We build small aircraft for a large hobby manufacturer, which reopens our price every year. It wants a very small ducted quadcopter, flown by live video indoors and sold without its cell.

1. Volume is 12,000 a year. This is a middle-priced product and the price will be pressed each year. Assembly needs only hand tools, with no wait for glue to cure.
2. Diagonally opposite rotor axes are 65 mm apart. Leaving out antennas and battery lead, it fits within 95 x 95 mm and 45 mm of height. Without the cell it weighs at most 24 g.
3. It flies on one lithium cell of 3.7 V (4.35 V full), 300 mAh and 8 g, 11.6 mm wide and 5.7 to 6.0 mm thick, with an A30 plug. The user changes the cell without tools, with at most 10 N. It stays in at 10 g.
4. Each rotor gives 0.4 N of thrust for a second. A full cell gives at least 2 minutes of hover.
5. The blades are guarded from the side all round.
6. It survives a 2 m fall onto a hard floor with its cell, and a 10 N push down on its top while it stands on a table.
7. It sends analogue video at 5.8 GHz and is controlled at 2.4 GHz. The user sets the camera anywhere from level to 45 degrees up, and it stays there in flight.
8. We may change the camera's supplier after any price round. That must not call for new production tooling.
9. It takes the spares that shops already stock: boards on a 25.5 mm square, 07xx motors with three M1.4 screws on a 6.6 mm circle, and propellers for 1 mm shafts.
10. Settings are made over a Micro-USB lead with the craft fully assembled.

# The design

**What the brief loads**

At the mass limit the craft weighs 24 + 8 = 32 g, so a hover needs 0.31 N, or 0.079 N a rotor. The 0.4 N peak is five times that. The push on the top is harder on the structure: 10 N over four motor seats is 2.5 N each, six times the peak thrust. The 2 m fall brings 0.032 x 9.81 x 2 = 0.63 J.

**Fitting four rotors round a standard board**

1. *Propellers of 31 mm.* The 65 mm diagonal puts the axes at 23 mm each way, 46 mm apart. A 40 mm propeller would need 22% less ideal power for the same thrust, and its ducts would still fit in 91 mm. But its lip would reach 22.1 mm from the axis, and the board's posts stand only 23.5 mm away, with grommets of 2.25 mm radius. It would cut into them. With 31 mm propellers the lip's radius is 17.6 mm, and 3.7 mm stays free.

2. *Board turned 45 degrees.* Its fixing points then lie between the ducts, 18.03 mm from the centre. A stocked board is an uncut 29 mm square, whose straight edges would all but touch lips of 18 mm radius. With 17.6 mm, 32.5 - 17.6 - 14.5 = 0.4 mm stays free, and as much at the rails' ends. Our own board is scalloped 3.2 mm on each side, which saves 0.3 g.

3. *Cell underneath.* The motors and propellers already need the height below the ducts, so the cell takes no height of its own.

**Thrust from a 1 mm shaft**

4. *Direct drive by 0702 motors of 30,000 rpm/V.* Gears would add pieces and wear. At 0.4 N the ideal power through a 31 mm disc is 6 W. At an assumed 45% efficiency the shaft gives 13 W, and at about 65,000 rpm that is 1.9 mN m. The motor gives 0.32 mN m/A x 6 A = 1.9 mN m, so the peak has no margin. Thrust pulls the shaft's collar against a PTFE washer: 0.4 N over 2.3 mm² is under 0.2 MPa.

5. *Three blades in nylon (PA6).* The hub presses onto the shaft, and polycarbonate would crack in time under that lasting strain. The bore is 0.99 mm, with three crush ribs 0.1 mm tight. Two propellers turn each way, so their torques cancel.

**A frame that is guard, feet and cell holder**

6. *One polypropylene moulding.* Polycarbonate is stiffer but a third denser, and it has less give in a fall. The ducts have a 32 mm bore, about 0.5 mm clear of the tips, and walls of about 0.9 mm. They run from 9.6 to 15.5 mm above the floor and cover the blades' full height.

7. *Three struts a duct, 1.0 mm thick at the floor.* The 10 N push enters each duct on its inner side, from the posts. If the two inner struts take all of a duct's 2.5 N, each carries 1.25 N. With the motor keeping the seat level, 1.25 x 10 / 2 = 6.3 N mm acts on a section of 1.3 x 1.15 mm just under the duct. That is about 22 MPa, two thirds of what polypropylene bears. On the canopy's highest point, 7.2 mm ahead of the centre, the push puts 10 x 30.2 / 46 / 2 = 3.3 N on each front duct: 29 MPa, nearly nine tenths. The seats are the feet, so the motor screws' heads are sunk 0.5 mm.

8. *A sprung slot for the cell.* A rubber band gets lost, and a door needs a hinge and another mould. One floor strap, 7 mm wide, and two roof straps of 3.6 mm, all 1.2 mm thick, bow 0.45 mm toward the cell. The slot is 6.2 mm high at its corners and 5.3 mm between the lands, so cells of 5.7 and 6.0 mm are both gripped. Over 12 mm, with ends free to turn and 1,100 MPa for polypropylene, floor and roof each give about 31 N/mm, or 15.6 N/mm together. I estimate a clamp of 0.4 x 15.6 = 6 N to 0.7 x 15.6 = 11 N. No strap lies over another, so the mould opens straight. The rear roof strap ends 4 mm from the USB socket's middle. At 2 mm, a plug body over 4 mm thick would meet it about 1 mm short of the socket's mouth, and most are thicker.

**A camera that may change every year**

9. *A printed PETG adapter between camera and canopy.* Seats moulded into the canopy would save a piece, but a new camera would then need a new mould. Only the adapter follows the camera, and printing needs no tool.

10. *Tilt held by friction.* Two M2 screws draw the canopy's cheeks against the adapter's ears. At 10 g the 1.6 g camera, 7 mm ahead of the pivot, turns it with 1.1 N mm. I expect about 10 N mm of friction. The lens meets the rim at 9.7 degrees down and 54 up.

11. *Polycarbonate canopy, 1.1 mm wall.* A formed sheet couldn't give the feet, lens tunnel and screw recesses in one piece. Its four feet press on silicone grommets that also carry the board. The screws squeeze each grommet by 0.45 mm, so the canopy doesn't rattle, and the rubber softens the motors' vibration before it reaches the gyro.

**Current, heat and radio on one board**

12. *One eight-layer FR4 board, 1.0 mm thick.* It holds the flight computer, receiver, video transmitter and four motor drives. Separate boards would need more plugs and a taller stack. A 20 A chip fuse follows the battery's plus pad, since a short could set the cell alight. The 25 A peak is 1.25 times its rating, which such a fuse carries for a second. A short through an assumed 60 mΩ of cell, plug and lead draws 4.35 / 0.06 = 72 A and blows it. At about 2 mΩ it costs 25 x 0.002 = 0.05 V at the peak, and the 60 mΩ cost 25 x 0.06 = 1.5 V, so a full cell leaves 2.8 V. Turning at 65,000 rpm takes 65,000 / 30,000 = 2.2 V of that, and 0.6 V stays for the losses in windings and drives. At 3.7 V, 2.15 V is left: too little for the speed alone.

13. *Leads.* Each motor's three wires are twisted, pass under the duct and plug in from below. The camera's three wires loop inside the canopy. The antennas are stripped to a quarter wave: 31 mm for control, out through a roof vent, and 13 mm for video, out through the tail opening. The battery lead leaves through a side cut-out.

**Making**

- Frame, canopy and both propellers: injection moulded. That 12,000 craft a year carry the moulds isn't shown yet.
- Grommets: silicone, pressed in a two-part mould round a stepped pin.
- Adapter: printed lying on its collar.
- Board: etched in panels, with parts on both sides.
- Bought: motors, camera, screws, connectors, fuse, antennas, battery lead.

**Assembly and service**

1. Set the motors on their seats and drive twelve M1.4 screws from below. They enter the 2 mm bases by 1.5 mm, short of the windings.
2. Solder the board's fuse, sockets and leads, push the grommets sideways into its open eyes, and lower it over the posts.
3. Plug in the motors from below.
4. Press the camera into its adapter and lift both into the canopy.
5. Plug in the camera, thread the antennas and set the canopy down.
6. Slide the camera back 3 mm to clear the front screw, then drive the four canopy screws.
7. Bring the camera to its pivot and fit the two M2 screws. They go in dry with a nylon patch, since adhesives craze the canopy.
8. Set up and check the motors' directions, then press on the propellers. A pin through the 2.4 mm hole under each seat backs the shaft.

Propellers come off without opening anything. To reach the board, take out the pivot screws, slide the camera back, then take out the four canopy screws and pull the camera plug.

**Check against the brief**

| Need | Verdict |
|---|---|
| Middle price | Not costed: moulds, pieces and labour must be summed |
| Hand tools, no curing | Met: screwdrivers, soldering iron and pin; 18 screws, no glue |
| 65 mm diagonal | Met: 46 x √2 = 65.1 mm |
| 95 x 95 x 45 mm | Met: 81.2 mm square, with two rear pegs 0.6 mm proud; 39.7 mm tall |
| 24 g without cell | Met by estimate: 19.5 g |
| Cell change at 10 N, hold at 10 g | To be tested: estimated 7 N to slide a 6.0 mm cell, if the straps' ends turn freely; a 5.7 mm cell needs at least 1.5 N, against 0.8 N at 10 g; the straps' creep and the A30 plug's pull must be worked out |
| 0.4 N a rotor | To be tested; no torque margin, only about 0.6 V for the losses in windings and drives, and the drawn-in lips may cost some thrust; at 3.7 V the sum predicts a miss, so the supply's resistance or the propeller's power must fall |
| 2 minutes of hover | To be tested: 4 x 1.2 A + 1.2 A for electronics = 6 A; 80% of 300 mAh lasts 2.4 min |
| Blades guarded | Met: blades from 11.7 to 15.3 mm, ducts from 9.6 to 15.5 mm |
| 2 m fall, 10 N push | To be tested; the push leaves the struts little more than a tenth in hand, and their stress under the fall's 0.63 J must be worked out first |
| Video and control radio | To be tested: filter values are calculated, and some chips' pin numbers must still be checked against data sheets |
| Tilt 0 to 45 degrees | Range met (-9.7 to 54); hold to be tested |
| Camera change without tooling | Met for cameras that fit between the cheeks (15.6 mm, with adapter) and through the rim (13.2 mm); the next suppliers' sizes must be checked |
| Stocked spares | Met for the fixing sizes (25.5, 6.6 and 1 mm), for propellers up to 31 mm, and for boards up to an uncut 29 mm square with no part standing out past their edges |
| Micro-USB | To be tested with common leads: with the cell out, the pad under the rear post leaves 3.8 mm behind the socket's middle and the roof strap 4 mm ahead of it, so plug bodies up to 2 x 3.8 = 7.6 mm thick reach the mouth; the rails pass 11.8 mm of width |

Weak spots that stay open:

- At rated current the board loses about 7 W. It relies on the propellers' draught and short bursts; that cooling is unmeasured, and the drives' heat must be worked out.
- The motor plugs run at 3 A, and 6 A at the peak, against a catalogue 1 A: they need a higher rating, or soldered wires instead.
- All four motors at peak draw 25 A through a 15 A battery plug, for a second. Its maker must confirm that, or the buyer be asked for another.
- The fuse guards only what lies behind it: a short in the battery lead could still set the cell alight, and pulling the plug is the hard cut. The lead needs a fuse at its plug. That the fuse holds at the peak and blows on a short is still to be tested.
- The cell slot has no end stop, and needs one unless the grip is shown to last.
- The lens stands about 1 mm proud of the rim, both level and at 45 degrees up, so it can take the first knock. The rim must reach past it.

design.py (build123d, millimetres) builds the pieces and their assembly, and ends with product, the parts list, where each made piece names the folder of its shop programs. Its other words: bodies: what moves as one, the first standing still; joins: how the copies of a body hold; joints: a tree, each at 0 in the pose drawn; holds_by: the pair that keeps a setting, or hand, or load; stops: copies that meet at the end of a range; cables: drawn only; order: each copy with the way it comes from, and how far; show: about six seconds of the product at work; yearly: how many are made in a year; spec: the ratings, loads, sizes and flows of such a product; aside: pushed off its place meanwhile; drives: what moves each axis; tools: tool points with their payload; balances: it walks, flies, swims or balances. Part 1 of 2:

FILE: design.py
"""65 mm ducted FPV quadcopter for one lithium cell. The nose points to -y, the craft's left side to +x."""

import functools
import math

from build123d import *


# ---- Layout
ARM = 23  # rotor axes from the centre, along x and y
BOARD_PATTERN = 25.5  # whoop standard, turned 45 degrees
POST_AT = BOARD_PATTERN / math.sqrt(2)
ROTORS = {"front left": (ARM, -ARM), "rear left": (ARM, ARM), "rear right": (-ARM, ARM), "front right": (-ARM, -ARM)}
OUTWARD = {name: math.degrees(math.atan2(y, x)) for name, (x, y) in ROTORS.items()}
BLADE_AT = {"front left": 20, "rear left": 88, "rear right": 50, "front right": 24}
POSTS = [(0, -POST_AT), (POST_AT, 0), (0, POST_AT), (-POST_AT, 0)]
DRAFT = 1
SLOPE = math.tan(math.radians(DRAFT))
SHUT_OFF = 3  # the least lean of faces on which the two halves of a mould meet
SHUT_SLOPE = math.tan(math.radians(SHUT_OFF))

# ---- Frame
DUCT_R, DUCT_WALL = 16, 0.95  # polypropylene doesn't fill a thinner wall in this shop
DUCT_BOTTOM, FLARE_Z, LIP_Z, DUCT_TOP = 9.6, 12.8, 14.8, 15.5
LIP_R = 17.6  # an uncut 29 mm board passes between the lips
STRUT_T = 1  # at the floor; thinner struts, bars and rails don't fill in this shop
STRUT_OUTSIDE = [(DUCT_R + DUCT_WALL - 0.05, DUCT_BOTTOM), (14.3, 2.7), (10, 0.5), (5, 0.05)]  # corners, as radius and height
STRUT_INSIDE = [(DUCT_R - 0.2, DUCT_BOTTOM), (13.1, 4), (9.8, 2.25), (5, 1.95)]
STRUT_BENDS = (4.5, 6)
DUCT_BLEND, SEAT_BLEND = 1.2, 3  # radii with which a strut runs into its duct and its seat
SEAT_TOP = 2
SEAT_HUB_R, SEAT_LOBE_R, SEAT_LOBE_AT, SEAT_HOLE = 3.2, 2, 3.7, 2.4
MOTOR_PCD, MOTOR_SCREW_HOLE = 6.6, 1.5  # 07xx motor standard: three M1.4
HEAD_POCKET, HEAD_SUNK = 2.7, 0.5  # the screws' heads lie flush under the seat
WEB_AT, WEB_T, WEB_HALF = 29.8, 0.8, 10.5
WINDOW_HALF, WINDOW_CORNER = 7.5, 0.55
BAR_T, BAR_TOP, BAR_AT = 1, 11.8, 19.9
PAD_D, PAD_AT, PAD_TOP = 1.3, 5.5, 15.7  # ejector pads
POST_D, POST_TOP, POST_PILOT, PILOT_FLOOR = 2.4, 13, 0.95, 9.3  # inside the grommets
BOSS_D, BOSS_BOTTOM = 3.6, 8.3
CELL_W, CELL_H = 11.6, 6  # the usual 1S 300 mAh stick cell
CRADLE_W, CRADLE_Z, RAIL_T, RAIL_H = CELL_W + 0.4, 1.4, 1, 1.5
RAIL_OUTSIDE, RAIL_INSIDE = [(16.6, DUCT_BOTTOM), (14.4, CRADLE_Z)], [(14.7, DUCT_BOTTOM), (13.1, CRADLE_Z + RAIL_H)]
RAIL_BENDS, FIN_TO = (3.6, 2.4), 21
# The cell's slot: a floor strap between two roof straps, all bowed toward the cell, which presses them flat
STRAP_T, STRAP_BOW, STRAP_LAND, STRAP_RAMP, RAMP_ANGLE = 1.2, 0.45, 5, 0.6, 30
FLOOR_W, ROOF_Y, ROOF_W, HOOP_FLARE = 7, 6.2, 3.6, 0.3  # the roof ends short of the USB plug's way
ROOF_Z = CRADLE_Z + CELL_H + 0.2
CELL_Z = (CRADLE_Z + ROOF_Z) / 2
SKID_Z, SKID_W, SKID_L, SKID_RAMP = ROOF_Z + 0.1, 7, 4.4, 0.7  # flat pads under the front and rear posts keep the cell off the USB socket
PEG_ANGLE, PEG_BOTTOM, PEG_R, NUB_ANGLE = 122, 12.2, 20.8, 10
PEG_NECK, PEG_HEAD = 1.5, (1.2, 2.8)

# ---- Board and grommets
BOARD_SIZE, BOARD_T, BOARD_Z = 29, 1, 13.4
SCALLOP_DEPTH, SCALLOP_HALF = 3.2, 9.6
EYE_D, EYE_MOUTH = 3.1, 2.7
GROMMET_D, GROMMET_BORE, GROMMET_SQUEEZE = 4.5, 1.3, 0.45
BATTERY_HOLE = 1.4  # for 22 AWG wire

# ---- Screws: diameter, pitch, length
MOTOR_SCREW, CANOPY_SCREW, PIVOT_SCREW = (1.4, 0.3, 3), (1.2, 0.4, 7), (2, 0.4, 5)

# ---- Canopy
WALL = 1.1  # polycarbonate doesn't fill a thinner one in this shop
FOOT_Z, FOOT_T, FOOT_D, FOOT_HOLE = 15.8, 1.1, 5.5, 1.4
HEAD_ROOM, CHIN_ROOM = 4.2, 4.6  # round the screw heads, and up through the rim's chin
LEG_SOLID = 14.8  # from here out the side legs are solid, and a web ties each to its foot
# Half of the outline in plan at each height, from the nose round the cheek.
CHEEKS = {
    15: [(0, -16.4), (3, -16), (5.4, -14.3), (8.2, -12.1), (11.5, -9.2), (15, -5.8), (18.2, -2.5), (19.8, 2)],
    18: [(0, -15.7), (2.9, -15.3), (5.3, -14), (8.1, -11.9), (11, -8.9), (13.9, -5.7), (16, -2.4), (17.4, 2)],
    21: [(0, -15.1), (2.9, -14.8), (5.3, -13.8), (7.9, -11.7), (10.4, -8.5), (12.3, -5.5), (13.4, -2.3), (15, 2)],
    24.5: [(0, -14.6), (2.9, -14.3), (5.3, -13.6), (7.7, -11.5), (9.6, -8.1), (10.5, -5.2), (11, -2.3), (12.4, 2)],
    29: [(0, -14), (2.9, -13.7), (5.3, -13), (7.5, -11.2), (9, -7.8), (9.6, -5), (9.9, -2.3), (10.7, 2)],
    33: [(0, -12.2), (2.9, -12), (5.3, -11.5), (7.4, -10.2), (8.7, -7.5), (9.3, -4.9), (9.5, -2.3), (9.7, 2)],
    36: [(0, -10), (2.9, -9.8), (5.1, -9.4), (7.1, -8.4), (8.5, -6.7), (9.1, -4.7), (9.2, -2.2), (9.3, 2)],
    39.5: [(0, -7), (2.8, -6.8), (4.8, -6.4), (6.4, -5.7), (7.7, -4.7), (8.5, -3.4), (8.8, -1.8), (8.9, 2)],
}
# The roof's height at each y, over ROOF_X; its edge turns up into the ears.
ROOF_X = (0, 2.5, 5, 7.2, 8.6, 10.5, 14, 21)
ROOF = {
    -18: (36.4, 36.2, 35.6, 34.6, 34, 33, 31, 27),
    -9: (37.8, 37.6, 36.9, 35.7, 35.5, 35.2, 33.4, 28),
    -5: (38, 37.8, 37.2, 36.3, 36.9, 36.7, 34.6, 28),
    -1.5: (37.7, 37.5, 36.8, 35.8, 36.2, 36, 33.6, 27),
    1.5: (36.9, 36.6, 35.7, 34.5, 34.1, 33.4, 31, 25),
    4.5: (35.2, 34.6, 33.6, 32.2, 31.2, 29.9, 27, 21),
    7.5: (32.5, 31.6, 30.4, 28.9, 27.7, 26, 23, 17),
    10.5: (28.4, 27.4, 26.1, 24.5, 23.3, 21.6, 18.6, 13),
    13.5: (23, 22, 20.6, 19, 17.8, 16.2, 13.4, 8),
    18: (13.4, 12.5, 11.2, 9.8, 8.8, 7.4, 5, 2),
}
CUT_FRONT = [(24, -0.9), (16.2, -1.7), (11, -2.6), (9.1, 0.5)]  # the cut-outs between the side and rear feet, in plan
CUT_TAIL = [(8.2, 4.4), (6.9, 9.5), (4.6, 13.8), (2.2, 17), (1.2, 23)]
RIM_W, RIM_T = 15.8, 1.15
# The rim's oval at two places along y: bottom, height of the lower arc, top, height of the upper arc.
RIM = {-17.5: (19.3, 9, 46.9, 9.6), -3.5: (19.05, 8, 37.1, 8.4)}
RIM_FACE, RIM_KNEE = [(-16.5, 16), (-16.5, 32.3), (-4.4, 42)], 8  # seen from the side
ARCH_HALF, ARCH_RISE, BAND_H, BAND_PROUD = 10.2, 2.4, 1.6, 0.25
VENTS, VENT_D = [(6, 0.2), (5.05, 3), (4.1, 5.7)], 1.7
HATCH_Y, HATCH_D = 9.6, 5.7
DIMPLE_Y, DIMPLE_D, DIMPLE_Z, PIP_D = -1.7, 2.6, 37.4, 0.8
CHIN = [(3.2, 16.5), (4.6, 20), (7.3, 23.5)]  # the edge of the raised chin, seen from the front
SEAM_Y, SEAM_W, SEAM_PROUD, SEAM_TOP = -12, 0.2, 0.08, 23.8  # a fine tool line down each cheek
PIVOT_Y, PIVOT_Z, PIVOT_HOLE = -5.8, 27.2, 2.2
RECESS_X, RECESS_W, RECESS_MOUTH, RECESS_DEPTH = 8.9, 5.2, 7.4, 2.8
CHEEK_PAD_X, CHEEK_PAD_W = 7.8, 7.2  # the adapter's ears bear here

# ---- Camera, about its pivot, looking along -y
TILT, TILT_RANGE = 19, (-9.7, 54)  # at both ends the lens barrel meets the rim
CAM_W, CAM_H, CAM_T, CAM_AHEAD = 11.4, 12.8, 0.8, 3.3
HOLDER_D, HOLDER_L = 8, 4.2
LENS_THREAD, LENS_PITCH, LENS_BACK = 7, 0.35, 1.4  # M7 lens mount
LENS_D, LENS_L, LENS_AHEAD, GLASS_D = 10, 3.2, 11.7, 5.6
COLLAR_D, COLLAR_T, COLLAR_MOUTH = 10.4, 3, 7  # open at the top, since a closed ring of this filament won't stretch over the lens
CAMERA_GRIP, GROOVE_PLAY, CRUSH_D = 0.25, 0.1, 0.9  # the collar's bore and the crush ribs in the board's grooves are 0.25 under size
ARM_Z, ARM_T, EAR_D, EAR_IN, EAR_PILOT = (-2.5, 3.5), 0.9, 4, 3.6, 1.7

# ---- Propeller, from the underside of its hub
PROP_D, HUB_D, HUB_H, HUB_Z = 31, 5, 4.6, 11.2
STEM_D, STEM_BELOW = 2.2, 0.8
HUB_RIM, SPOKE_W, SPOKE_AT, POCKET_DEPTH = 0.6, 0.7, -20, 1.6  # three pockets in the hub's top, with a spoke over each blade
PROP_BORE, PROP_PILOT, PILOT_L = 0.99, 1.04, 1.8  # led onto the standard 1 mm shaft, then pressed down to the bell
RIB_D, RIB_GRIP, RIB_L = 0.3, 0.9, 3  # three crush ribs, 0.1 tight, hold the shaft even where the bore comes out large
# Blade rows: x, leading edge y and z, trailing edge y and z, greatest thickness.
BLADE = [(1.4, -1.2, 3.6, 0.9, 0.8, 0.7), (3.2, -2.4, 3.8, 0.9, 0.75, 0.7), (5.5, -3.8, 3.85, 0.9, 0.75, 0.7), (8.2, -4.7, 3.6, 0.9, 0.8, 0.65),
         (11, -4.4, 3, 1, 0.8, 0.65), (13.4, -3.2, 2.3, 1.25, 0.75, 0.6), (PROP_D / 2 - 0.1, -1.5, 1.5, 1.6, 0.7, 0.45)]
CAMBER, EDGE_T = 0.06, 0.35  # blades and edges thinner than these don't fill in this shop

# ---- 0702 motor, from its mounting face
SHAFT_D, SHAFT_TOP = 1, 12.9
BASE_T, BASE_HUB_D, BASE_LOBE_D, TUBE_D, TUBE_TOP = 2, 4.2, 2.5, 2.8, 5.6
BUSH_D, BUSH_L, BUSH_PLAY, KEEPER_ROOM = 2, 1.2, 0.03, 0.7
CORE_D, CORE_H, CORE_Z, TEETH, COIL_T = 7, 2, 3.5, 9, 0.4
MAGNET_BORE, POLES = 7.3, 12
BELL_D, BELL_WALL, BELL_Z, BELL_TOP, BELL_CAP, BELL_HOLES = 8.9, 0.3, 2.9, 7.1, 0.6, 6
RING_TOP, BELL_PHASE, BELL_BOSS = 6.1, -18, HUB_Z - STEM_BELOW - SEAT_TOP
TAB_Z, TAB_T, TAB_W, TAB_TO, TAB_PAD_AT = 2, 0.4, 3.6, 6.3, 5.4

# ---- Connectors and wires, in the board's plan
SH_PITCH, SH_BODY, SH_ROOM = 1, (5, 2.9, 4.25), (4.1, 2.1, 3.2)  # JST SH, three pins
PLUG_GRIP, PLUG_PRESS = 2.05, 0.04  # 6.3 high when mated
MOTOR_SOCKETS = {name: (math.copysign(11.65, x), math.copysign(1.72, y)) for name, (x, y) in ROTORS.items()}  # underneath
CAMERA_SOCKET = (-1, -10.3)
USB_AT, USB_BODY, USB_ROOM = (0, 12), (7.5, 2.5, 5), (6.9, 1.85, 3.5)  # USB Micro-B, upright, Molex 105133
USB_SLOTS, USB_SLOT_W = [(-2.8, -1.075, 1.2), (2.8, -1.075, 1.2), (0, 1.075, 1.6)], 0.5  # for its shell's three legs: x, y and length
UFL_AT, UFL_H = (-0.5, 8.25), 1.25  # U.FL
VIDEO_PAD = (-8.5, 2.75)
FUSE_AT, FUSE_BODY = (-4.4, 4.4), (3.2, 1.6, 1)  # size 1206, beside the plus pad
BATTERY_PADS = {"plus": (-7.6, 5.9), "minus": (-5.5, 7.9)}
BATTERY_PLUG_AT, BATTERY_WAY, BATTERY_PITCH = (-25.5, 44.5, 21), (-0.55, 0.83, 0), 2  # it lies behind the canopy
MOTOR_WIRE, CAMERA_WIRE, BATTERY_WIRE, COAX, COAX_CORE = 0.55, 0.7, 1.6, 0.7, 0.45
TWIST_R, TWIST_PITCH = 0.35, 7.5

UP = (Align.CENTER, Align.CENTER, Align.MIN)
DOWN = (Align.CENTER, Align.CENTER, Align.MAX)


def polar(r, degrees):
    return r * math.cos(math.radians(degrees)), r * math.sin(math.radians(degrees))


def even(rows, count):
    """Rows at even steps, on curves that pass through the given ones and never overshoot them."""
    keys, values = list(rows), list(rows.values())
    steps = [b - a for a, b in zip(keys, keys[1:])]
    rates = [[(v - u) / h for u, v in zip(a, b)] for a, b, h in zip(values, values[1:], steps)]
    slopes = [rates[0], *([2 * p * q / (p + q) if p * q > 0 else 0 for p, q in zip(a, b)] for a, b in zip(rates, rates[1:])), rates[-1]]
    out = []
    for i in range(count):
        at = keys[0] + (keys[-1] - keys[0]) * i / (count - 1)
        k = min(sum(key <= at for key in keys) - 1, len(steps) - 1)
        t, h = (at - keys[k]) / steps[k], steps[k]
        out.append((at, [(1 + 2 * t) * (1 - t) ** 2 * a + t * (1 - t) ** 2 * h * p + t * t * (3 - 2 * t) * b + t * t * (t - 1) * h * q
                         for a, b, p, q in zip(values[k], values[k + 1], slopes[k], slopes[k + 1])]))
    return out


def across(items, k):
    """From the neighbour before item k to the one after it."""
    return items[min(k + 1, len(items) - 1)] - items[max(k - 1, 0)]


def ring_of(shape, count, radius=0, start=0):
    """Separate copies of a shape round the z axis."""
    return [shape.transformed(offset=(radius, 0, 0)).transformed(rotate=(0, 0, start + 360 * k / count)) for k in range(count)]


def spline(points):
    return Edge.make_spline([Vector(p) for p in points], parameters=list(range(len(points))))


def lines(*points):
    return [Edge.make_line(a, b) for a, b in zip(points, points[1:])]


def turned(*points):
    """A solid of revolution about z through (radius, height) points."""
    with BuildPart() as part:
        with BuildSketch(Plane.XZ):
            with BuildLine():
                Polyline(*points, close=True)
            make_face()
        revolve(axis=Axis.Z)
    return part.part


def tube(outside, bore, z0, z1):
    return turned((bore / 2, z0), (outside / 2, z0), (outside / 2, z1), (bore / 2, z1))


# ================================================================ Frame
def strut_curve(corners):
    """An edge of a strut: down from the duct, round the knee and in to the motor seat."""
    return FilletPolyline(*corners, radius=STRUT_BENDS)


def strut_slab():
    """An upright plate along +x that thickens from the floor upward, and flares under the duct and at the motor seat."""
    foot, neck = STRUT_T / 2, STRUT_T / 2 + DUCT_BOTTOM * SLOPE
    with BuildPart() as slab:
        with BuildSketch(Plane.YZ):
            with BuildLine():
                flank = Line((foot, -0.5), (neck, DUCT_BOTTOM - DUCT_BLEND))
                blend = JernArc(flank @ 1, flank % 1, DUCT_BLEND, -70)
                Polyline(blend @ 1, ((blend @ 1).X, DUCT_TOP), (0, DUCT_TOP), (0, -0.5), flank @ 0)
            make_face()
            mirror(about=Plane.YZ)
        extrude(amount=LIP_R)
        with BuildSketch(Plane.XY.offset(-0.5)):
            reach = math.sqrt((SEAT_LOBE_R + SEAT_BLEND) ** 2 - (foot + SEAT_BLEND) ** 2)
            with Locations((SEAT_LOBE_AT, 0)):
                Rectangle(reach, 1.3 * SEAT_LOBE_R, align=(Align.MIN, Align.CENTER))
            with Locations(*[(SEAT_LOBE_AT + reach, s * (foot + SEAT_BLEND - 0.03)) for s in (1, -1)]):
                Circle(SEAT_BLEND, mode=Mode.SUBTRACT)
        extrude(amount=SEAT_TOP + 1)
    return slab.part


@functools.cache
def duct():
    """One duct about its rotor's axis, with its struts and motor seat; the outer strut points along +x."""
    throat, outside = DUCT_R + (FLARE_Z - DUCT_BOTTOM) * SLOPE, DUCT_R + DUCT_WALL
    with BuildPart() as part:
        with BuildSketch(Plane.XZ):
            with BuildLine():
                strut_curve(STRUT_OUTSIDE)
                strut_curve(STRUT_INSIDE)
                Line(STRUT_OUTSIDE[0], STRUT_INSIDE[0])
                Line(STRUT_OUTSIDE[-1], STRUT_INSIDE[-1])
            make_face()
        revolve(axis=Axis.Z)
        add(Compound(ring_of(strut_slab(), 3)), mode=Mode.INTERSECT)
        with BuildSketch(Plane.XZ):
            with BuildLine():
                Line((DUCT_R, DUCT_BOTTOM), (outside - 0.05, DUCT_BOTTOM))
                wall = Line((outside - 0.05, DUCT_BOTTOM), (outside + 0.05, FLARE_Z))
                TangentArc(wall @ 1, (LIP_R, LIP_Z), tangent=(0.2, 1))
                RadiusArc((LIP_R, LIP_Z), (LIP_R - 0.6, DUCT_TOP), -0.75)
                bore = Line((DUCT_R, DUCT_BOTTOM), (throat, FLARE_Z))
                TangentArc(bore @ 1, (LIP_R - 0.6, DUCT_TOP), tangent=bore % 1)
            make_face()
        revolve(axis=Axis.Z)
        with BuildSketch() as seat:
            Circle(SEAT_HUB_R)
            with PolarLocations(SEAT_LOBE_AT, 3):
                Circle(SEAT_LOBE_R)
            fillet([v for v in seat.vertices() if abs(math.hypot(v.X, v.Y) - SEAT_HUB_R) < 0.01], 2.5)
            Circle(SEAT_HOLE / 2, mode=Mode.SUBTRACT)
            with PolarLocations(MOTOR_PCD / 2, 3):
                Circle(MOTOR_SCREW_HOLE / 2, mode=Mode.SUBTRACT)
        extrude(amount=SEAT_TOP)
        with PolarLocations(MOTOR_PCD / 2, 3):
            Cylinder(HEAD_POCKET / 2, HEAD_SUNK, align=UP, mode=Mode.SUBTRACT)
    return part.part


def duct_clearance():
    """Up to the middle of a duct's wall: what joins the duct ends here."""
    middle = DUCT_R + DUCT_WALL / 2
    return turned((0, 0), (middle, 0), (middle, FLARE_Z), (LIP_R - 0.7, LIP_Z), (0, LIP_Z))


def web_circle():
    """Centre distance and radius of the web's outer face, which runs out on both ducts."""
    reach, out = DUCT_R + DUCT_WALL - 0.1, WEB_AT - ARM
    radius = (ARM**2 + out**2 - reach**2) / (2 * (reach - out))
    return WEB_AT + radius, radius


def post_bars():
    """The spine and the cross bar that meet at the rear post, in plan."""
    with BuildSketch() as bars:
        with Locations((0, POST_AT)):
            Rectangle(BAR_T, WEB_AT - WEB_T / 2 - POST_AT, align=(Align.CENTER, Align.MIN))
        with BuildLine():
            ThreePointArc((-PAD_AT, BAR_AT), (0, POST_AT), (PAD_AT, BAR_AT))
        trace(line_width=BAR_T)
    return bars.sketch


@functools.cache
def bridge():
    """What joins two ducts, here the rear ones: web, spine, cross bar, ejector pads and board post."""
    centre, radius = web_circle()
    lean = (LIP_Z - DUCT_BOTTOM) * SLOPE
    with BuildPart() as part:
        with Locations((0, WEB_AT - 2, DUCT_BOTTOM)):
            Box(2 * WEB_HALF, 8, LIP_Z - DUCT_BOTTOM, align=(Align.CENTER, Align.MIN, Align.MIN))
        with Locations((0, centre, DUCT_BOTTOM)):
            Cone(radius, radius - lean, LIP_Z - DUCT_BOTTOM, align=UP, mode=Mode.SUBTRACT)
        with BuildSketch(Plane.XY.offset(DUCT_BOTTOM)) as window:
            with Locations((0, WEB_AT)):
                Rectangle(2 * WINDOW_HALF, 8)
            with Locations((0, centre)):
                Circle(radius + WEB_T, mode=Mode.SUBTRACT)
            fillet(window.vertices().group_by(Axis.Y)[-1], WINDOW_CORNER)
        extrude(amount=LIP_Z - DUCT_BOTTOM, taper=0.6 * DRAFT, mode=Mode.SUBTRACT)
        with BuildSketch(Plane.XY.offset(DUCT_BOTTOM)):
            add(post_bars())
        extrude(amount=BAR_TOP - DUCT_BOTTOM)
        with BuildSketch(Plane.XY.offset(LIP_Z)):
            with GridLocations(2 * PAD_AT + 1.4, 1, 2, 1), Locations((0, BAR_AT)):
                RectangleRounded(PAD_D + 1.5, PAD_D + 0.1, 0.4)
        extrude(amount=DUCT_BOTTOM - LIP_Z, taper=DRAFT)
        with GridLocations(2 * PAD_AT, 1, 2, 1), Locations((0, BAR_AT, LIP_Z)):
            Cone(PAD_D / 2, PAD_D / 2 - 0.1, PAD_TOP - LIP_Z, align=UP)
        with Locations((ARM, ARM), (-ARM, ARM)):
            add(duct_clearance(), mode=Mode.SUBTRACT)
        with BuildSketch(Plane.XZ.offset(-POST_AT)):
            boss, post = BOSS_D / 2, POST_D / 2
            Polygon((0, BOSS_BOTTOM), (boss - 0.35, BOSS_BOTTOM), (boss - 0.05, BOSS_BOTTOM + 0.3), (boss, BAR_TOP), (post, BAR_TOP),
                    (post - 0.04, POST_TOP - 0.15), (post - 0.15, POST_TOP), (0, POST_TOP), align=None)
        revolve(axis=Axis((0, POST_AT, 0), (0, 0, 1)))
        with Locations((0, POST_AT, PILOT_FLOOR)):
            Cone(POST_PILOT / 2 - 0.03, POST_PILOT / 2 + 0.03, POST_TOP - PILOT_FLOOR, align=UP, mode=Mode.SUBTRACT)
    return part.part


def rail_curve(corners, radius):
    (top, top_z), (knee, knee_z) = corners
    return FilletPolyline((-top, top_z), (-knee, knee_z), (knee, knee_z), (top, top_z), radius=radius)


def strap_section(x, y, z, width, toward, ramp=STRAP_RAMP):
    """Across a strap at x. Its face lies at z, looks up (toward 1) or down (-1), and has a lead-in at both edges."""
    half, run = width / 2, ramp / math.tan(math.radians(RAMP_ANGLE))
    side = [(half - run, 0), (half, ramp), (half, STRAP_T)]
    with BuildSketch(Plane.YZ.offset(x)) as section:
        corners = side + [(-u, v) for u, v in side[::-1]]
        Polygon(*[(y + u, z - toward * v) for u, v in corners[::-toward]], align=None)
    return section.sketch


def strap(y, z, width, toward):
    """From rail to rail, bowed toward the cell, with a flat land in the middle."""
    stations = [(-CRADLE_W / 2 - RAIL_T / 2, 0), (-CRADLE_W / 2, 0), (-STRAP_LAND / 2, STRAP_BOW)]
    with BuildPart() as part:
        loft([strap_section(x, y, z + toward * bow, width, toward) for x, bow in stations + [(-x, bow) for x, bow in stations[::-1]]], ruled=True)
    return part.part


def hoop_outline(top):
    """A roof strap's leg, seen from the side; it widens down to the rail."""
    with BuildSketch(Plane.YZ) as outline:
        side = [(ROOF_W / 2 + HOOP_FLARE, CRADLE_Z + RAIL_H - 0.1), (ROOF_W / 2, ROOF_Z + STRAP_RAMP), (ROOF_W / 2, top)]
        Polygon(*[(ROOF_Y + u, z) for u, z in side + [(-u, z) for u, z in side[::-1]]], align=None)
    return outline.sketch


def slot_end():
    """The rear end of the cell's slot: a roof strap on two legs, and the pad under the post."""
    half, top = CRADLE_W / 2, ROOF_Z + STRAP_T
    with BuildPart() as part:
        with BuildSketch(Plane.XZ):
            foot, lean = half + 0.03, (top - CRADLE_Z - RAIL_H) * SLOPE
            Polygon((foot, CRADLE_Z + RAIL_H - 0.1), (foot + RAIL_T, CRADLE_Z + RAIL_H - 0.1), (foot + RAIL_T - lean, top), (foot - lean, top), align=None)
        extrude(amount=-2 * ROOF_Y)
        extrude(hoop_outline(top), amount=CRADLE_W, mode=Mode.INTERSECT)
        mirror(about=Plane.YZ)
        add(strap(ROOF_Y, ROOF_Z, ROOF_W, -1))
        extrude(strap_section(0, POST_AT, SKID_Z, SKID_L, -1, SKID_RAMP), amount=SKID_W / 2, both=True)
        with BuildSketch(Plane.XY.offset(SKID_Z + STRAP_T)):
            add(post_bars())
            with Locations((0, POST_AT)):
                Rectangle(SKID_W, SKID_L, mode=Mode.INTERSECT)
                Circle(BOSS_D / 4, mode=Mode.SUBTRACT)
        extrude(amount=DUCT_BOTTOM - SKID_Z - STRAP_T)
    return part.part


@functools.cache
def cradle():
    """Two rails that hang from the ducts, and the slot between them into which the cell slides from either end."""
    half = CRADLE_W / 2
    with BuildPart() as part:
        with BuildSketch(Plane.YZ.offset(half - 1)):
            with BuildLine():
                rail_curve(RAIL_OUTSIDE, RAIL_BENDS[0])
                rail_curve(RAIL_INSIDE, RAIL_BENDS[1])
                for s in (1, -1):
                    Polyline((s * RAIL_OUTSIDE[0][0], DUCT_BOTTOM), (s * FIN_TO, DUCT_BOTTOM), (s * FIN_TO, LIP_Z), (s * (RAIL_INSIDE[0][0] + 0.3), LIP_Z), (s * RAIL_INSIDE[0][0], DUCT_BOTTOM))
            make_face()
        extrude(amount=3)
        with BuildSketch(Plane.XZ):
            lean = LIP_Z * SLOPE * 0.6
            Polygon((half, 0), (half + RAIL_T, 0), (half + RAIL_T + lean, LIP_Z), (half + lean, LIP_Z), align=None)
        extrude(amount=FIN_TO, both=True, mode=Mode.INTERSECT)
        with Locations((ARM, ARM), (ARM, -ARM)):
            add(duct_clearance(), mode=Mode.SUBTRACT)
        with Locations((half + RAIL_T / 2 + 0.015, 0, CRADLE_Z - STRAP_T)):
            Box(RAIL_T, FLOOR_W, STRAP_T + 0.1, align=UP)
        mirror(about=Plane.YZ)
        add(strap(0, CRADLE_Z, FLOOR_W, 1))
        add(ring_of(slot_end(), 2))
    return part.part


def peg():
    """The T-shaped peg and its two nubs on the back of the rear left duct."""
    with BuildPart() as part:
        with BuildSketch(Plane.XY.offset(PEG_BOTTOM)):
            with Locations(Pos(ARM, ARM) * Rot(Z=PEG_ANGLE)):
                with Locations((DUCT_R + DUCT_WALL / 2, 0)):
                    Rectangle(PEG_R - DUCT_R - 1, PEG_NECK, align=(Align.MIN, Align.CENTER))
                with Locations((PEG_R, 0)):
                    RectangleRounded(*PEG_HEAD, 0.4, align=(Align.MAX, Align.CENTER))
                with PolarLocations(LIP_R - 0.5, 2, -NUB_ANGLE, 4 * NUB_ANGLE):
                    RectangleRounded(2.2, 1.1, 0.4)
        extrude(amount=LIP_Z - PEG_BOTTOM)
        with Locations((ARM, ARM)):
            add(duct_clearance(), mode=Mode.SUBTRACT)
    return part.part


def make_frame():
    with BuildPart() as frame:
        add(ring_of(duct(), 4, ARM * math.sqrt(2), 45))
        add(ring_of(bridge(), 4))
        add(cradle())
        add([peg(), peg().mirror(Plane.YZ)])
    return frame.part


# ================================================================ Canopy
@functools.cache
def cheeks(wall=0):
    """The upright body: nose, cheeks and legs, drawn in by wall."""
    rows = even({z: [v for p in row for v in p] for z, row in CHEEKS.items()}, 12)
    grid = [[Vector(row[i], row[i + 1], z) for i in range(0, len(row), 2)] for z, row in rows]
    sections = []
    for k, row in enumerate(grid):
        half = []
        for i, p in enumerate(row):
            normal = (across(row, i) if i else Vector(1, 0, 0)).cross(across([r[i] for r in grid], k)).normalized()
            flat = Vector(normal.X, normal.Y, 0)
            half.append(p - flat * (wall / flat.length**2))
        half.append(Vector(half[-1].X + 1.5, 7, half[-1].Z))
        points = [Vector(-p.X, p.Y, p.Z) for p in half[:0:-1]] + half
        a, b, back = points[0], points[-1], Vector(0, 16 - wall, 0)
        sections.append(Wire([spline(points), *lines(b, b + back, a + back, a)]))
    return Solid.make_loft(sections)


@functools.cache
def roof(wall=0):
    """All that lies under the crown and the ridged tail, lowered by wall."""
    rows = even(ROOF, 16)
    grid = [[Vector(x, y, z) for x, z in zip(ROOF_X, row)] for y, row in rows]
    sections = []
    for k, row in enumerate(grid):
        half = [p - Vector(0, 0, wall / across(row, i).cross(across([r[i] for r in grid], k)).normalized().Z) for i, p in enumerate(row)]
        other = [Vector(-p.X, p.Y, p.Z) for p in half]
        a, b = other[-1], half[-1]
        sections.append(Wire([spline(other[::-1]), spline(half), *lines(b, Vector(b.X, b.Y, -5), Vector(a.X, a.Y, -5), a)]))
    return Solid.make_loft(sections)


def rim_oval(y, wall, draft):
    """The rim's outline at y, drawn in by wall; with draft 1 its flanks and bottom widen toward the front, with -1 they narrow."""
    (y0, front), (y1, back) = RIM.items()
    bottom, lower, top, upper = (a + (b - a) * (y - y0) / (y1 - y0) for a, b in zip(front, back))
    lean = math.hypot(1, (front[2] - back[2]) / (y1 - y0))
    grow = draft * (y0 + 3 - y) * SLOPE * 0.7
    half = RIM_W / 2 - wall + grow
    with BuildSketch(Plane.XZ.offset(-y)) as oval:
        with BuildLine():
            low = EllipticalCenterArc((0, bottom + lower), half, lower - wall + 3 * grow * (draft > 0), start_angle=180, arc_size=180)
            high = EllipticalCenterArc((0, top - upper), half - 0.12, upper - wall * lean, start_angle=0, arc_size=180)
            Line(low @ 1, high @ 0)
            Line(high @ 1, low @ 0)
        make_face()
    return oval.sketch


def rim_tube(wall, draft, short=0):
    front, back = RIM
    return Solid.make_loft([rim_oval(y, wall, draft).wire() for y in (front, back - short)], ruled=True)


def rim():
    with BuildPart() as part:
        add(rim_tube(0, -1))
        with BuildSketch(Plane.YZ):
            with BuildLine():
                FilletPolyline(*RIM_FACE, radius=RIM_KNEE)
                Polyline(RIM_FACE[-1], (0, RIM_FACE[-1][1]), (0, RIM_FACE[0][1]), RIM_FACE[0])
            make_face()
        extrude(amount=RIM_W, both=True, mode=Mode.INTERSECT)
    return part.part


def lens_way():
    return rim_tube(RIM_T, 1, 0.8)


def arch(higher=0, reach=4):
    """The arch under the left skirt, between the front and the side foot."""
    with BuildPart() as part:
        with BuildSketch(Plane((POST_AT / 2, -POST_AT / 2, FOOT_Z), x_dir=(1, 1, 0), z_dir=(1, -1, 0))):
            with BuildLine():
                ThreePointArc((-ARCH_HALF, higher), (0, ARCH_RISE + higher), (ARCH_HALF, higher))
                Polyline((ARCH_HALF, higher), (ARCH_HALF + 2 * higher, -0.5), (-ARCH_HALF - 2 * higher, -0.5), (-ARCH_HALF, higher))
            make_face()
        extrude(amount=reach, both=True)
    return part.part


def chin():
    """From the front foot up to the rim, widening as it rises."""
    other = [(-x, z) for x, z in CHIN]
    with BuildPart() as part:
        with BuildSketch(Plane.XZ.offset(-SEAM_Y)):
            with BuildLine():
                ThreePointArc(*CHIN)
                ThreePointArc(*other)
                Line(CHIN[-1], other[-1])
                Polyline(CHIN[0], (CHIN[0][0], FOOT_Z - 0.3), (other[0][0], FOOT_Z - 0.3), other[0])
            make_face()
        extrude(amount=POST_AT + SEAM_Y)
    return part.part


def cut_out():
    """The opening between the left and the rear foot; it widens upward."""
    with BuildPart() as part:
        for z, grow in ((FOOT_Z - 1, -0.2), (41, 0.3)):
            front = [(x - grow, y - grow) for x, y in CUT_FRONT]
            tail = [front[-1]] + [(x - grow, y) for x, y in CUT_TAIL]
            with BuildSketch(Plane.XY.offset(z)):
                with BuildLine():
                    Polyline(*front)
                    Spline(*tail)
                    Polyline(tail[-1], (front[0][0], tail[-1][1]), front[0])
                make_face()
        loft()
    return part.part


def u_shape(x, width, low=0):
    """Round under the pivot and open upward, on the plane at x."""
    with BuildSketch(Plane.YZ.offset(x)) as shape:
        with Locations((PIVOT_Y, PIVOT_Z - low)):
            Circle(width / 2)
            Polygon((-width / 2, 0), (width / 2, 0), (width / 2 + 0.3, 14), (-width / 2 - 0.3, 14), align=None)
    return shape.sketch


def recess():
    """The channel in the left cheek in which the pivot screw's head lies."""
    with BuildPart() as part:
        loft([u_shape(RECESS_X, RECESS_W), u_shape(RECESS_X + RECESS_DEPTH, RECESS_MOUTH)])
    return part.part


def pivot_hole():
    return Solid.make_cylinder(PIVOT_HOLE / 2, 3, Plane((CHEEK_PAD_X - 0.5, PIVOT_Y, PIVOT_Z), z_dir=(1, 0, 0)))


def cheek_pad():
    with BuildPart() as part:
        extrude(u_shape(CHEEK_PAD_X - 0.3, CHEEK_PAD_W), amount=4)
        split(bisect_by=Plane((CHEEK_PAD_X, 0, PIVOT_Z), z_dir=(1, 0, 0.01)))
    return part.part


def both(shape):
    return [shape, shape.mirror(Plane.YZ)]


def above_feet():
    return Solid.make_box(60, 60, 30, Plane((-30, -30, FOOT_Z)))


@functools.cache
def canopy_room():
    """The hollow under the canopy."""
    with BuildPart() as room:
        add(cheeks(WALL))
        add(roof(WALL), mode=Mode.INTERSECT)
        add(both(cheek_pad()), mode=Mode.SUBTRACT)
        for side in (1, -1):
            split(bisect_by=Plane((side * LEG_SOLID, 0, FOOT_Z), z_dir=(-side, 0, -SHUT_SLOPE)))
    return room.part


@functools.cache
def canopy_body():
    """The canopy's outside as one solid, before it is hollowed and pierced."""
    with BuildPart() as band:
        add(cheeks(-BAND_PROUD))
        add(chin() + both(arch(BAND_H)), mode=Mode.INTERSECT)
    with BuildPart() as seam:
        add(cheeks(-SEAM_PROUD))
        with Locations((0, SEAM_Y + SEAM_W, SEAM_TOP)):
            Box(2 * POST_AT, SEAM_W, SEAM_TOP - FOOT_Z - ARCH_RISE, align=DOWN, mode=Mode.INTERSECT)
    with BuildPart() as body:
        add(cheeks())
        add(roof(), mode=Mode.INTERSECT)
        add(band.part)
        add(seam.part)
        add(rim())
        add(above_feet(), mode=Mode.INTERSECT)
        add(both(cut_out()) + both(recess()), mode=Mode.SUBTRACT)
        for (x, y), room in zip(POSTS, (CHIN_ROOM, HEAD_ROOM, HEAD_ROOM, HEAD_ROOM)):
            with Locations((x, y, FOOT_Z + FOOT_T - 0.2)):
                Cone(room / 2, room / 2 + 0.1, 6, align=UP, mode=Mode.SUBTRACT)
        with Locations((0, DIMPLE_Y, DIMPLE_Z)):
            Cone(DIMPLE_D / 2 - 0.2, DIMPLE_D / 2 + 0.3, 1, align=UP, mode=Mode.SUBTRACT)
            Cone(PIP_D / 2, PIP_D / 2 - 0.1, 0.2, align=UP)
    return body.part


def canopy_feet():
    with BuildPart() as feet:
        with BuildSketch(Plane.XY.offset(FOOT_Z)):
            with Locations(*POSTS):
                Circle(FOOT_D / 2)
            with Locations((0, -POST_AT)):
                Polygon((-FOOT_D / 2, 0), (FOOT_D / 2, 0), (FOOT_D / 2 + 0.6, 2.9), (-FOOT_D / 2 - 0.6, 2.9), align=None)
            for side in (1, -1):
                Polygon(*[(side * x, y) for x, y in ((LEG_SOLID + 0.1, -2.7), (POST_AT - 1, -2.4), (POST_AT - FOOT_D / 2 + 0.1, 0.5))][::side], align=None)
        extrude(amount=FOOT_T)
    return feet.part


def roof_pins():
    """Six vents and the opening in the tail."""
    with BuildPart() as pins:
        with Locations(*[(s * x, y, 29) for x, y in VENTS for s in (1, -1)]):
            Cone(VENT_D / 2 - 0.1, VENT_D / 2 + 0.1, 10, align=UP)
        with Locations((0, HATCH_Y, 19)):
            Cone(HATCH_D / 2 - 0.2, HATCH_D / 2 + 0.2, 18, align=UP)
    return pins.part


def foot_holes():
    return [Solid.make_cylinder(FOOT_HOLE / 2, FOOT_T, Plane((x, y, FOOT_Z))) for x, y in POSTS]


def make_canopy():
    with BuildPart() as canopy:
        add(canopy_body())
        add(canopy_room(), mode=Mode.SUBTRACT)
        add(canopy_feet())
        add(lens_way(), mode=Mode.SUBTRACT)
        add(roof_pins(), mode=Mode.SUBTRACT)
        add(both(arch()) + both(pivot_hole()) + foot_holes(), mode=Mode.SUBTRACT)
    return canopy.part


# ================================================================ Propellers
def camber_line(row, t):
    """The point of a blade row's middle line at t, from 0 at the leading edge to 1 at the trailing edge."""
    x, y0, z0, y1, z1, _ = row
    return Vector(x, y0 + (y1 - y0) * t, z0 + (z1 - z0) * t + 4 * CAMBER * math.hypot(y1 - y0, z1 - z0) * t * (1 - t))


def blade_rows():
    return [(x, *rest) for x, rest in even({row[0]: row[1:] for row in BLADE}, 9)]


def blade():
    sections = []
    for row in blade_rows():
        upright = row[5] * math.hypot(row[3] - row[1], row[4] - row[2]) / (row[3] - row[1])
        half = {t: Vector(0, 0, (EDGE_T + (upright - EDGE_T) * f) / 2) for t, f in ((0, 0), (0.1, 0.75), (0.25, 1), (0.45, 1), (0.65, 1), (0.85, 0.7), (1, 0))}
        upper, lower = [camber_line(row, t) + h for t, h in half.items()], [camber_line(row, t) - h for t, h in half.items()]
        sections.append(Wire([Edge.make_spline(upper, parameters=list(half)), *lines(upper[-1], lower[-1]), Edge.make_spline(lower, parameters=list(half)), *lines(lower[0], upper[0])]))
    return Solid.make_loft(sections)


@functools.cache
def make_propeller_cw():
    with BuildPart() as propeller:
        with BuildSketch(Plane.XZ) as hub:
            Polygon((0, -STEM_BELOW), (STEM_D / 2 - 0.05, -STEM_BELOW), (STEM_D / 2, 0), (HUB_D / 2, 0), (HUB_D / 2 - 0.05, HUB_H), (0, HUB_H), align=None)
            fillet(hub.vertices().group_by(Axis.Y)[-1].sort_by(Axis.X)[-1], 0.35)
        revolve(axis=Axis.Z)
        add(ring_of(blade(), 3))
        with BuildSketch(Plane.XY.offset(HUB_H)) as pockets:
            Circle(HUB_D / 2 - HUB_RIM)
            Circle(STEM_D / 2, mode=Mode.SUBTRACT)
            with PolarLocations(HUB_D / 4, 3, SPOKE_AT):
                Rectangle(HUB_D / 2, SPOKE_W, mode=Mode.SUBTRACT)
            fillet(pockets.vertices(), 0.2)
        extrude(amount=-POCKET_DEPTH, taper=DRAFT, mode=Mode.SUBTRACT)
        with Locations((0, 0, -STEM_BELOW)):
            Cylinder(PROP_BORE / 2, HUB_H + STEM_BELOW, align=UP, mode=Mode.SUBTRACT)
            Cylinder(PROP_PILOT / 2, PILOT_L, align=UP, mode=Mode.SUBTRACT)
            Cone(PROP_PILOT / 2 + 0.2, PROP_PILOT / 2, 0.3, align=UP, mode=Mode.SUBTRACT)
        with Locations((0, 0, HUB_H)), PolarLocations((RIB_GRIP + RIB_D) / 2, 3):
            Cylinder(RIB_D / 2, RIB_L, align=DOWN)
    return propeller.part


def make_propeller_ccw():
    with BuildPart() as propeller:
        add(make_propeller_cw().mirror(Plane.XZ))
    return propeller.part


# ================================================================ Board, grommet and camera adapter
def board_outline():
    """A square on its corner, scalloped clear of the ducts, with an open eye for each grommet."""
    half = BOARD_SIZE / 2
    radius = (SCALLOP_HALF**2 + SCALLOP_DEPTH**2) / (2 * SCALLOP_DEPTH)
    with BuildSketch() as outline:
        Rectangle(BOARD_SIZE, BOARD_SIZE, rotation=45)
        with PolarLocations(half - SCALLOP_DEPTH + radius, 4, 45):
            Circle(radius, mode=Mode.SUBTRACT)
        fillet([v for v in outline.vertices() if min(abs(v.X), abs(v.Y)) > 1], 3)
        with PolarLocations(POST_AT, 4):
            Circle(EYE_D / 2, mode=Mode.SUBTRACT)
            Rectangle(5, EYE_MOUTH, align=(Align.MIN, Align.CENTER), mode=Mode.SUBTRACT)
    return outline.sketch


def make_main_board():
    with BuildPart() as board:
        extrude(board_outline(), amount=BOARD_T)
        with Locations(*BATTERY_PADS.values()):
            Cylinder(BATTERY_HOLE / 2, BOARD_T, align=UP, mode=Mode.SUBTRACT)
        with BuildSketch():
            for x, y, length in USB_SLOTS:
                with Locations((USB_AT[0] + x, USB_AT[1] + y)):
                    SlotOverall(length, USB_SLOT_W)
        extrude(amount=BOARD_T, mode=Mode.SUBTRACT)
    return board.part


def make_grommet():
    """Drawn at its free height: the canopy's foot squeezes it."""
    low, high, top = BOARD_Z - BAR_TOP, BOARD_Z + BOARD_T - BAR_TOP, FOOT_Z + GROMMET_SQUEEZE - BAR_TOP
    socket, bore, waist, rim_r = POST_D / 2, GROMMET_BORE / 2, EYE_D / 2, GROMMET_D / 2
    with BuildPart() as grommet:
        with BuildSketch(Plane.XZ) as section:
            Polygon((socket, 0), (rim_r, 0), (rim_r, low), (waist, low), (waist, high), (rim_r, high), (rim_r, top), (bore, top),
                    (bore, POST_TOP - BAR_TOP), (socket, POST_TOP - BAR_TOP), align=None)
            fillet(section.vertices().group_by(Axis.X)[-1], 0.25)
        revolve(axis=Axis.Z)
    return grommet.part

def make_camera_adapter():
    """A collar into which the lens holder snaps from above, and two arms with the ears for the pivot screws.

    Four crush ribs grip the edges of the camera's board and keep it level; the grooves' sloping backs wedge it forward against the collar.
    """
    inside, front, (low, high) = (CAM_W + GROOVE_PLAY) / 2, -CAM_AHEAD - COLLAR_T, ARM_Z
    back, outside, mouth = CAM_T - CAM_AHEAD - 0.2, inside + ARM_T + 0.2, COLLAR_MOUTH / 2
    with BuildPart() as adapter:
        with BuildSketch():
            Polygon((0, front), (COLLAR_D / 2, front), (inside + ARM_T, -CAM_AHEAD), (outside, 0.5 - CAM_AHEAD), (outside, EAR_D / 2), (EAR_IN, EAR_D / 2),
                    (EAR_IN, back + inside - EAR_IN), (inside, back), (inside, -CAM_AHEAD), (0, -CAM_AHEAD), align=None)
        extrude(amount=high, both=True)
        with Locations(Plane.YZ.offset(outside)):
            Cone(EAR_D / 2 - 0.2 + CHEEK_PAD_X - outside, EAR_D / 2 - 0.2, CHEEK_PAD_X - outside, align=UP)
        with BuildSketch(Plane.XZ.offset(CAM_AHEAD)):
            with Locations(*[((CAM_W - CAMERA_GRIP + CRUSH_D) / 2, z) for z in (low + 0.6, high - 0.8)]):
                Circle(CRUSH_D / 2)
        extrude(amount=-CAM_T)
        with BuildSketch(Plane.YZ):
            with BuildLine():
                nose = CenterArc((0, 0), EAR_D / 2, -80, 140)
                Polyline(nose @ 1, (back, high), (front, high), (front, low), (back, low), nose @ 0)
            make_face()
        extrude(amount=CHEEK_PAD_X, mode=Mode.INTERSECT)
        mirror(about=Plane.YZ)
        with BuildSketch(Plane.XZ.offset(CAM_AHEAD)):
            Circle(COLLAR_D / 2)
        extrude(amount=COLLAR_T)
        with BuildSketch(Plane.XZ.offset(CAM_AHEAD)):
            Circle((HOLDER_D - CAMERA_GRIP) / 2)
            Polygon((-mouth, 0), (mouth, 0), (mouth, 2.5), (mouth + 1.6, COLLAR_D / 2), (-mouth - 1.6, COLLAR_D / 2), (-mouth, 2.5), align=None)
        extrude(amount=COLLAR_T, mode=Mode.SUBTRACT)
        with Locations((0, -CAM_AHEAD, 0)):
            Box(HOLDER_D + 0.4, 0.9, COLLAR_D + 1, mode=Mode.SUBTRACT)  # passes over the parts on the camera's board
        Cylinder(EAR_PILOT / 2, 2 * CHEEK_PAD_X, rotation=(0, 90, 0), mode=Mode.SUBTRACT)
        chamfer(adapter.edges().filter_by(lambda e: abs(abs(e.center().X) - CHEEK_PAD_X) < 0.01 and e.length < 2 * math.pi * EAR_PILOT / 2 + 0.01 and e.is_closed), 0.2)
    return adapter.part


# ================================================================ Bought: camera
# The camera's parts stand on the front of its board and look along +z.
LENS_TOP = LENS_AHEAD - CAM_AHEAD


def make_camera_board():
    with BuildPart() as board:
        Box(CAM_W, CAM_H, CAM_T, align=DOWN)
        chamfer(board.edges().filter_by(Axis.Z).group_by(Axis.Y)[0], 0.9)  # the lower corners swing past the rim
        Box(4.4, 3.8, 0.6, align=UP)  # image sensor
        with GridLocations(1.5, CAM_H - 1.8, 5, 2):
            Box(1, 0.5, 0.35, align=UP)
        with Locations((0, 1.5, -CAM_T)):
            Box(5, 5, 0.8, align=DOWN)  # video processor
    return board.part


def make_lens_holder():
    return tube(HOLDER_D, LENS_THREAD, 0, HOLDER_L)


def make_lens_barrel():
    r, back, glass = LENS_D / 2, LENS_TOP - LENS_L, GLASS_D / 2
    return turned((2.6, LENS_BACK), (LENS_THREAD / 2, LENS_BACK), (LENS_THREAD / 2, back - 0.6), (r - 0.3, back), (r, back + 0.3), (r, LENS_TOP - 0.25), (r - 0.25, LENS_TOP),
                  (r - 0.8, LENS_TOP), (r - 0.9, LENS_TOP - 0.3), (glass, LENS_TOP - 0.7), (glass, LENS_TOP - 1.5), (1.8, LENS_TOP - 1.5), (1.7, LENS_TOP - 1.9),
                  (0.5, LENS_TOP - 2.2), (0.5, LENS_TOP - 2.6), (2.6, LENS_TOP - 3.4))


def make_lens_glass():
    with BuildPart() as glass:
        with BuildSketch(Plane.XZ):
            with BuildLine():
                Polyline((0, LENS_TOP - 0.1), (0, LENS_TOP - 1.5), (GLASS_D / 2, LENS_TOP - 1.5), (GLASS_D / 2, LENS_TOP - 0.75))
                TangentArc((0, LENS_TOP - 0.1), (GLASS_D / 2, LENS_TOP - 0.75), tangent=(1, 0))
            make_face()
        revolve(axis=Axis.Z)
    return glass.part


# ================================================================ Bought: 0702 motor, one screw lobe toward +x and the leads toward -x
BUSH_Z = (KEEPER_ROOM, TUBE_TOP + 0.2 - BUSH_L)
YOKE_R, TOOTH_W, SHOE_R = 1.8, 0.6, 3.15


def make_motor_base():
    with BuildPart() as base:
        with BuildSketch():
            Circle(BASE_HUB_D / 2)
            with PolarLocations(MOTOR_PCD / 4, 3):
                SlotCenterToCenter(MOTOR_PCD / 2, BASE_LOBE_D)
            with PolarLocations(MOTOR_PCD / 2, 3):
                Circle(MOTOR_SCREW[0] / 2, mode=Mode.SUBTRACT)
        extrude(amount=BASE_T)
        Cylinder(TUBE_D / 2 + 0.3, CORE_Z, align=UP)
        Cylinder(TUBE_D / 2, TUBE_TOP, align=UP)
        Cylinder(BUSH_D / 2, TUBE_TOP, align=UP, mode=Mode.SUBTRACT)
        Cylinder(TUBE_D / 2, KEEPER_ROOM, align=UP, mode=Mode.SUBTRACT)
    return base.part


def make_motor_core():
    with BuildPart() as core:
        with BuildSketch(Plane.XY.offset(CORE_Z)):
            Circle(CORE_D / 2)
            Circle(SHOE_R, mode=Mode.SUBTRACT)
            with PolarLocations(SHOE_R, TEETH, 180 / TEETH):
                Rectangle(2, 0.5, mode=Mode.SUBTRACT)
            with PolarLocations((YOKE_R + SHOE_R) / 2, TEETH):
                Rectangle(SHOE_R - YOKE_R + 0.2, TOOTH_W)
            Circle(YOKE_R)
            Circle(TUBE_D / 2, mode=Mode.SUBTRACT)
        extrude(amount=CORE_H)
    return core.part


def make_motor_winding():
    with BuildPart() as coil:
        with BuildSketch(Plane.YZ.offset(YOKE_R + 0.1)):
            with Locations((0, CORE_Z + CORE_H / 2)):
                RectangleRounded(TOOTH_W + 0.7, CORE_H + 2 * COIL_T, 0.55)
                Rectangle(TOOTH_W, CORE_H, mode=Mode.SUBTRACT)
        extrude(amount=SHOE_R - YOKE_R - 0.25)
    with BuildPart() as winding:
        add(ring_of(coil.part, TEETH))
        add(tube(2 * SHOE_R - 0.5, 2 * YOKE_R + 0.4, BELL_Z, CORE_Z - COIL_T + 0.1))  # the wires from coil to coil
        with Locations((0, 0, TAB_Z + TAB_T)), PolarLocations(2.55, 3, 165, 45):
            Cylinder(0.15, BELL_Z - TAB_Z - TAB_T + 0.1, align=UP)
    return winding.part


def make_motor_terminal():
    with BuildPart() as tab:
        with BuildSketch(Plane.XY.offset(TAB_Z)) as plan:
            Polygon((-1.5, -0.8), (-1.5, 0.8), (-4.4, TAB_W / 2), (-TAB_TO, TAB_W / 2), (-TAB_TO, -TAB_W / 2), (-4.4, -TAB_W / 2), align=None)
            fillet(plan.vertices().group_by(Axis.X)[0], 0.4)
            Circle(BASE_HUB_D / 2, mode=Mode.SUBTRACT)
        extrude(amount=TAB_T)
        with Locations((-TAB_PAD_AT, 0, TAB_Z + TAB_T)), GridLocations(1, 1.1, 1, 3):
            Box(1.2, 0.8, 0.55, align=UP)  # solder joints
        fillet(tab.edges().group_by(Axis.Z)[-1], 0.3)
    return tab.part


def make_motor_bush():
    return tube(BUSH_D, SHAFT_D + BUSH_PLAY, 0, BUSH_L)


def make_motor_washer():
    return tube(BUSH_D, SHAFT_D + 0.05, KEEPER_ROOM - 0.1, KEEPER_ROOM)


def make_motor_collar():
    return tube(BUSH_D, SHAFT_D, 0.1, KEEPER_ROOM - 0.13)


def make_motor_shaft():
    r = SHAFT_D / 2
    return turned((0, 0), (r - 0.1, 0), (r, 0.1), (r, SHAFT_TOP - 0.15), (r - 0.15, SHAFT_TOP), (0, SHAFT_TOP))


def make_motor_bell():
    r, under, boss = BELL_D / 2, BELL_TOP - BELL_CAP, BUSH_Z[1] + BUSH_L + 0.03
    with BuildPart() as bell:
        add(turned((SHAFT_D / 2, boss), (1, boss), (1.2, under), (r - 0.6, under), (r - 0.6, RING_TOP - 0.3), (r - BELL_WALL, RING_TOP - 0.3), (r - BELL_WALL, RING_TOP),
                   (r - 0.08, RING_TOP), (r, RING_TOP + 0.08), (r, BELL_TOP - 0.2), (r - 0.2, BELL_TOP), (1.1, BELL_TOP), (1, BELL_BOSS), (SHAFT_D / 2, BELL_BOSS)))
        with BuildSketch(mode=Mode.PRIVATE) as drop:
            Polygon((1.2, 0), (3.8, -1.45), (3.8, 1.45), align=None)
            fillet(drop.vertices().group_by(Axis.X)[-1], 0.8)
            fillet(drop.vertices().sort_by(Axis.X)[0], 0.35)
        with BuildSketch(Plane.XY.offset(under)):
            with PolarLocations(0, BELL_HOLES):
                add(drop.sketch)
        extrude(amount=BELL_CAP, mode=Mode.SUBTRACT)
    return bell.part


def make_motor_ring():
    r = BELL_D / 2
    return turned((r - BELL_WALL, BELL_Z), (r, BELL_Z), (r, RING_TOP - 0.08), (r - 0.08, RING_TOP), (r - BELL_WALL, RING_TOP))


def make_motor_magnets():
    with BuildPart() as magnets:
        add(tube(BELL_D - 2 * BELL_WALL, MAGNET_BORE, CORE_Z - 0.2, RING_TOP - 0.3))
        with PolarLocations(MAGNET_BORE / 2, POLES):
            Box(0.7, 0.3, BELL_TOP, align=UP, mode=Mode.SUBTRACT)
    return magnets.part


# ================================================================ Bought: screws and connectors
def screw(size, head, top, flange=None):
    """Shank toward -z, and a domed head with a flat top."""
    (d, _, length), (head_d, head_h) = size, head
    with BuildPart() as part:
        with BuildSketch(Plane.XZ):
            with BuildLine():
                Polyline((top / 2, head_h), (0, head_h), (0, -length), (d / 2 - 0.15, -length), (d / 2, 0.15 - length), (d / 2, 0), (head_d / 2, 0), (head_d / 2, head_h * 0.3))
                RadiusArc((head_d / 2, head_h * 0.3), (top / 2, head_h), -head_d * 0.45)
            make_face()
        revolve(axis=Axis.Z)
        if flange:
            Cylinder(flange[0] / 2, flange[1], align=UP)
    return part.part


def cross_recess(width, z):
    with BuildPart() as recess_:
        for angle in (0, 90):
            with BuildSketch(Plane.XZ.rotated((0, 0, angle))):
                Polygon((-width / 2, z), (-width / 6, z - 0.6), (width / 6, z - 0.6), (width / 2, z), align=None)
            extrude(amount=0.17, both=True)
    return recess_.part


def make_motor_screw():
    with BuildPart() as part:
        add(screw(MOTOR_SCREW, (2.5, 0.5), 1.7))
        add(cross_recess(1.5, 0.5), mode=Mode.SUBTRACT)
    return part.part


def make_canopy_screw():
    with BuildPart() as part:
        add(screw(CANOPY_SCREW, (2.5, 0.8), 1.7, flange=(3.7, 0.3)))
        add(cross_recess(1.5, 0.8), mode=Mode.SUBTRACT)
    return part.part


def make_pivot_screw():
    with BuildPart() as part:
        add(screw(PIVOT_SCREW, (3.5, 1.3), 1.9))
        with BuildSketch(Plane.XY.offset(1.3)):
            RegularPolygon(0.65, 6, major_radius=False)
        extrude(amount=-0.9, mode=Mode.SUBTRACT)
    return part.part


SH_FLOOR = SH_BODY[2] - SH_ROOM[2]


def make_sh_socket():
    """Opens toward +z; the slot in one wall keys the plug."""
    with BuildPart() as socket:
        Box(*SH_BODY, align=UP)
        with Locations((0, 0, SH_FLOOR)):
            Box(*SH_ROOM, align=UP, mode=Mode.SUBTRACT)
            with Locations((0, SH_ROOM[1] / 2, 1)):
                Box(1.3, 1, SH_ROOM[2], align=UP, mode=Mode.SUBTRACT)
            with GridLocations(SH_PITCH, 1, 3, 1):
                Box(0.2, 0.6, 2, align=UP)
    return socket.part


def make_sh_plug():
    with BuildPart() as plug:
        with Locations((0, 0, SH_FLOOR)):
            Box(SH_ROOM[0] + PLUG_PRESS, *SH_ROOM[1:], align=UP)
            chamfer(plug.edges().group_by(Axis.Z)[0], 0.2)
            with Locations((0, SH_ROOM[1] / 2, 1.2)):
                Box(1.2, 0.7, SH_ROOM[2] - 1.2, align=UP)
            with GridLocations(SH_PITCH, 1, 3, 1):
                Box(0.2, 0.6, 2.1, align=UP, mode=Mode.SUBTRACT)
        with Locations((0, 0, SH_BODY[2])):
            Box(SH_BODY[0], SH_BODY[1] - 0.2, PLUG_GRIP, align=UP)
    return plug.part


def make_usb_socket():
    with BuildPart() as socket:
        for (w, d, h), z, mode in ((USB_BODY, 0, Mode.ADD), (USB_ROOM, USB_BODY[2] - USB_ROOM[2], Mode.SUBTRACT)):
            with BuildSketch(Plane.XY.offset(z)) as shell:
                Rectangle(w, d)
                chamfer(shell.vertices().group_by(Axis.Y)[0], 0.75)
            extrude(amount=h, mode=mode)
        with Locations((0, 0.3, 0)):
            Box(5, 0.6, USB_BODY[2] - 0.7, align=UP)
        for x, y, length in USB_SLOTS:
            with Locations((x, -y, 0)):
                Box(length - 0.35, 0.3, BOARD_T - 0.1, align=DOWN)
    return socket.part


def make_fuse():
    with BuildPart() as fuse:
        Box(*FUSE_BODY, align=UP)
    return fuse.part


def make_antenna_socket():
    with BuildPart() as socket:
        Box(2.6, 2.6, 0.35, align=UP)
        Cylinder(1, UFL_H, align=UP)
        add(tube(1.6, 0.5, 0.5, UFL_H), mode=Mode.SUBTRACT)
    return socket.part


def make_antenna_plug():
    """The cable leaves along +x."""
    with BuildPart() as plug:
        add(turned((1, 0.45), (1.3, 0.45), (1.3, 2.1), (0, 2.1), (0, UFL_H), (1, UFL_H)))
        with Locations((1.3, 0, UFL_H + 0.4)):
            Box(2, 1.2, 0.8)
    return plug.part
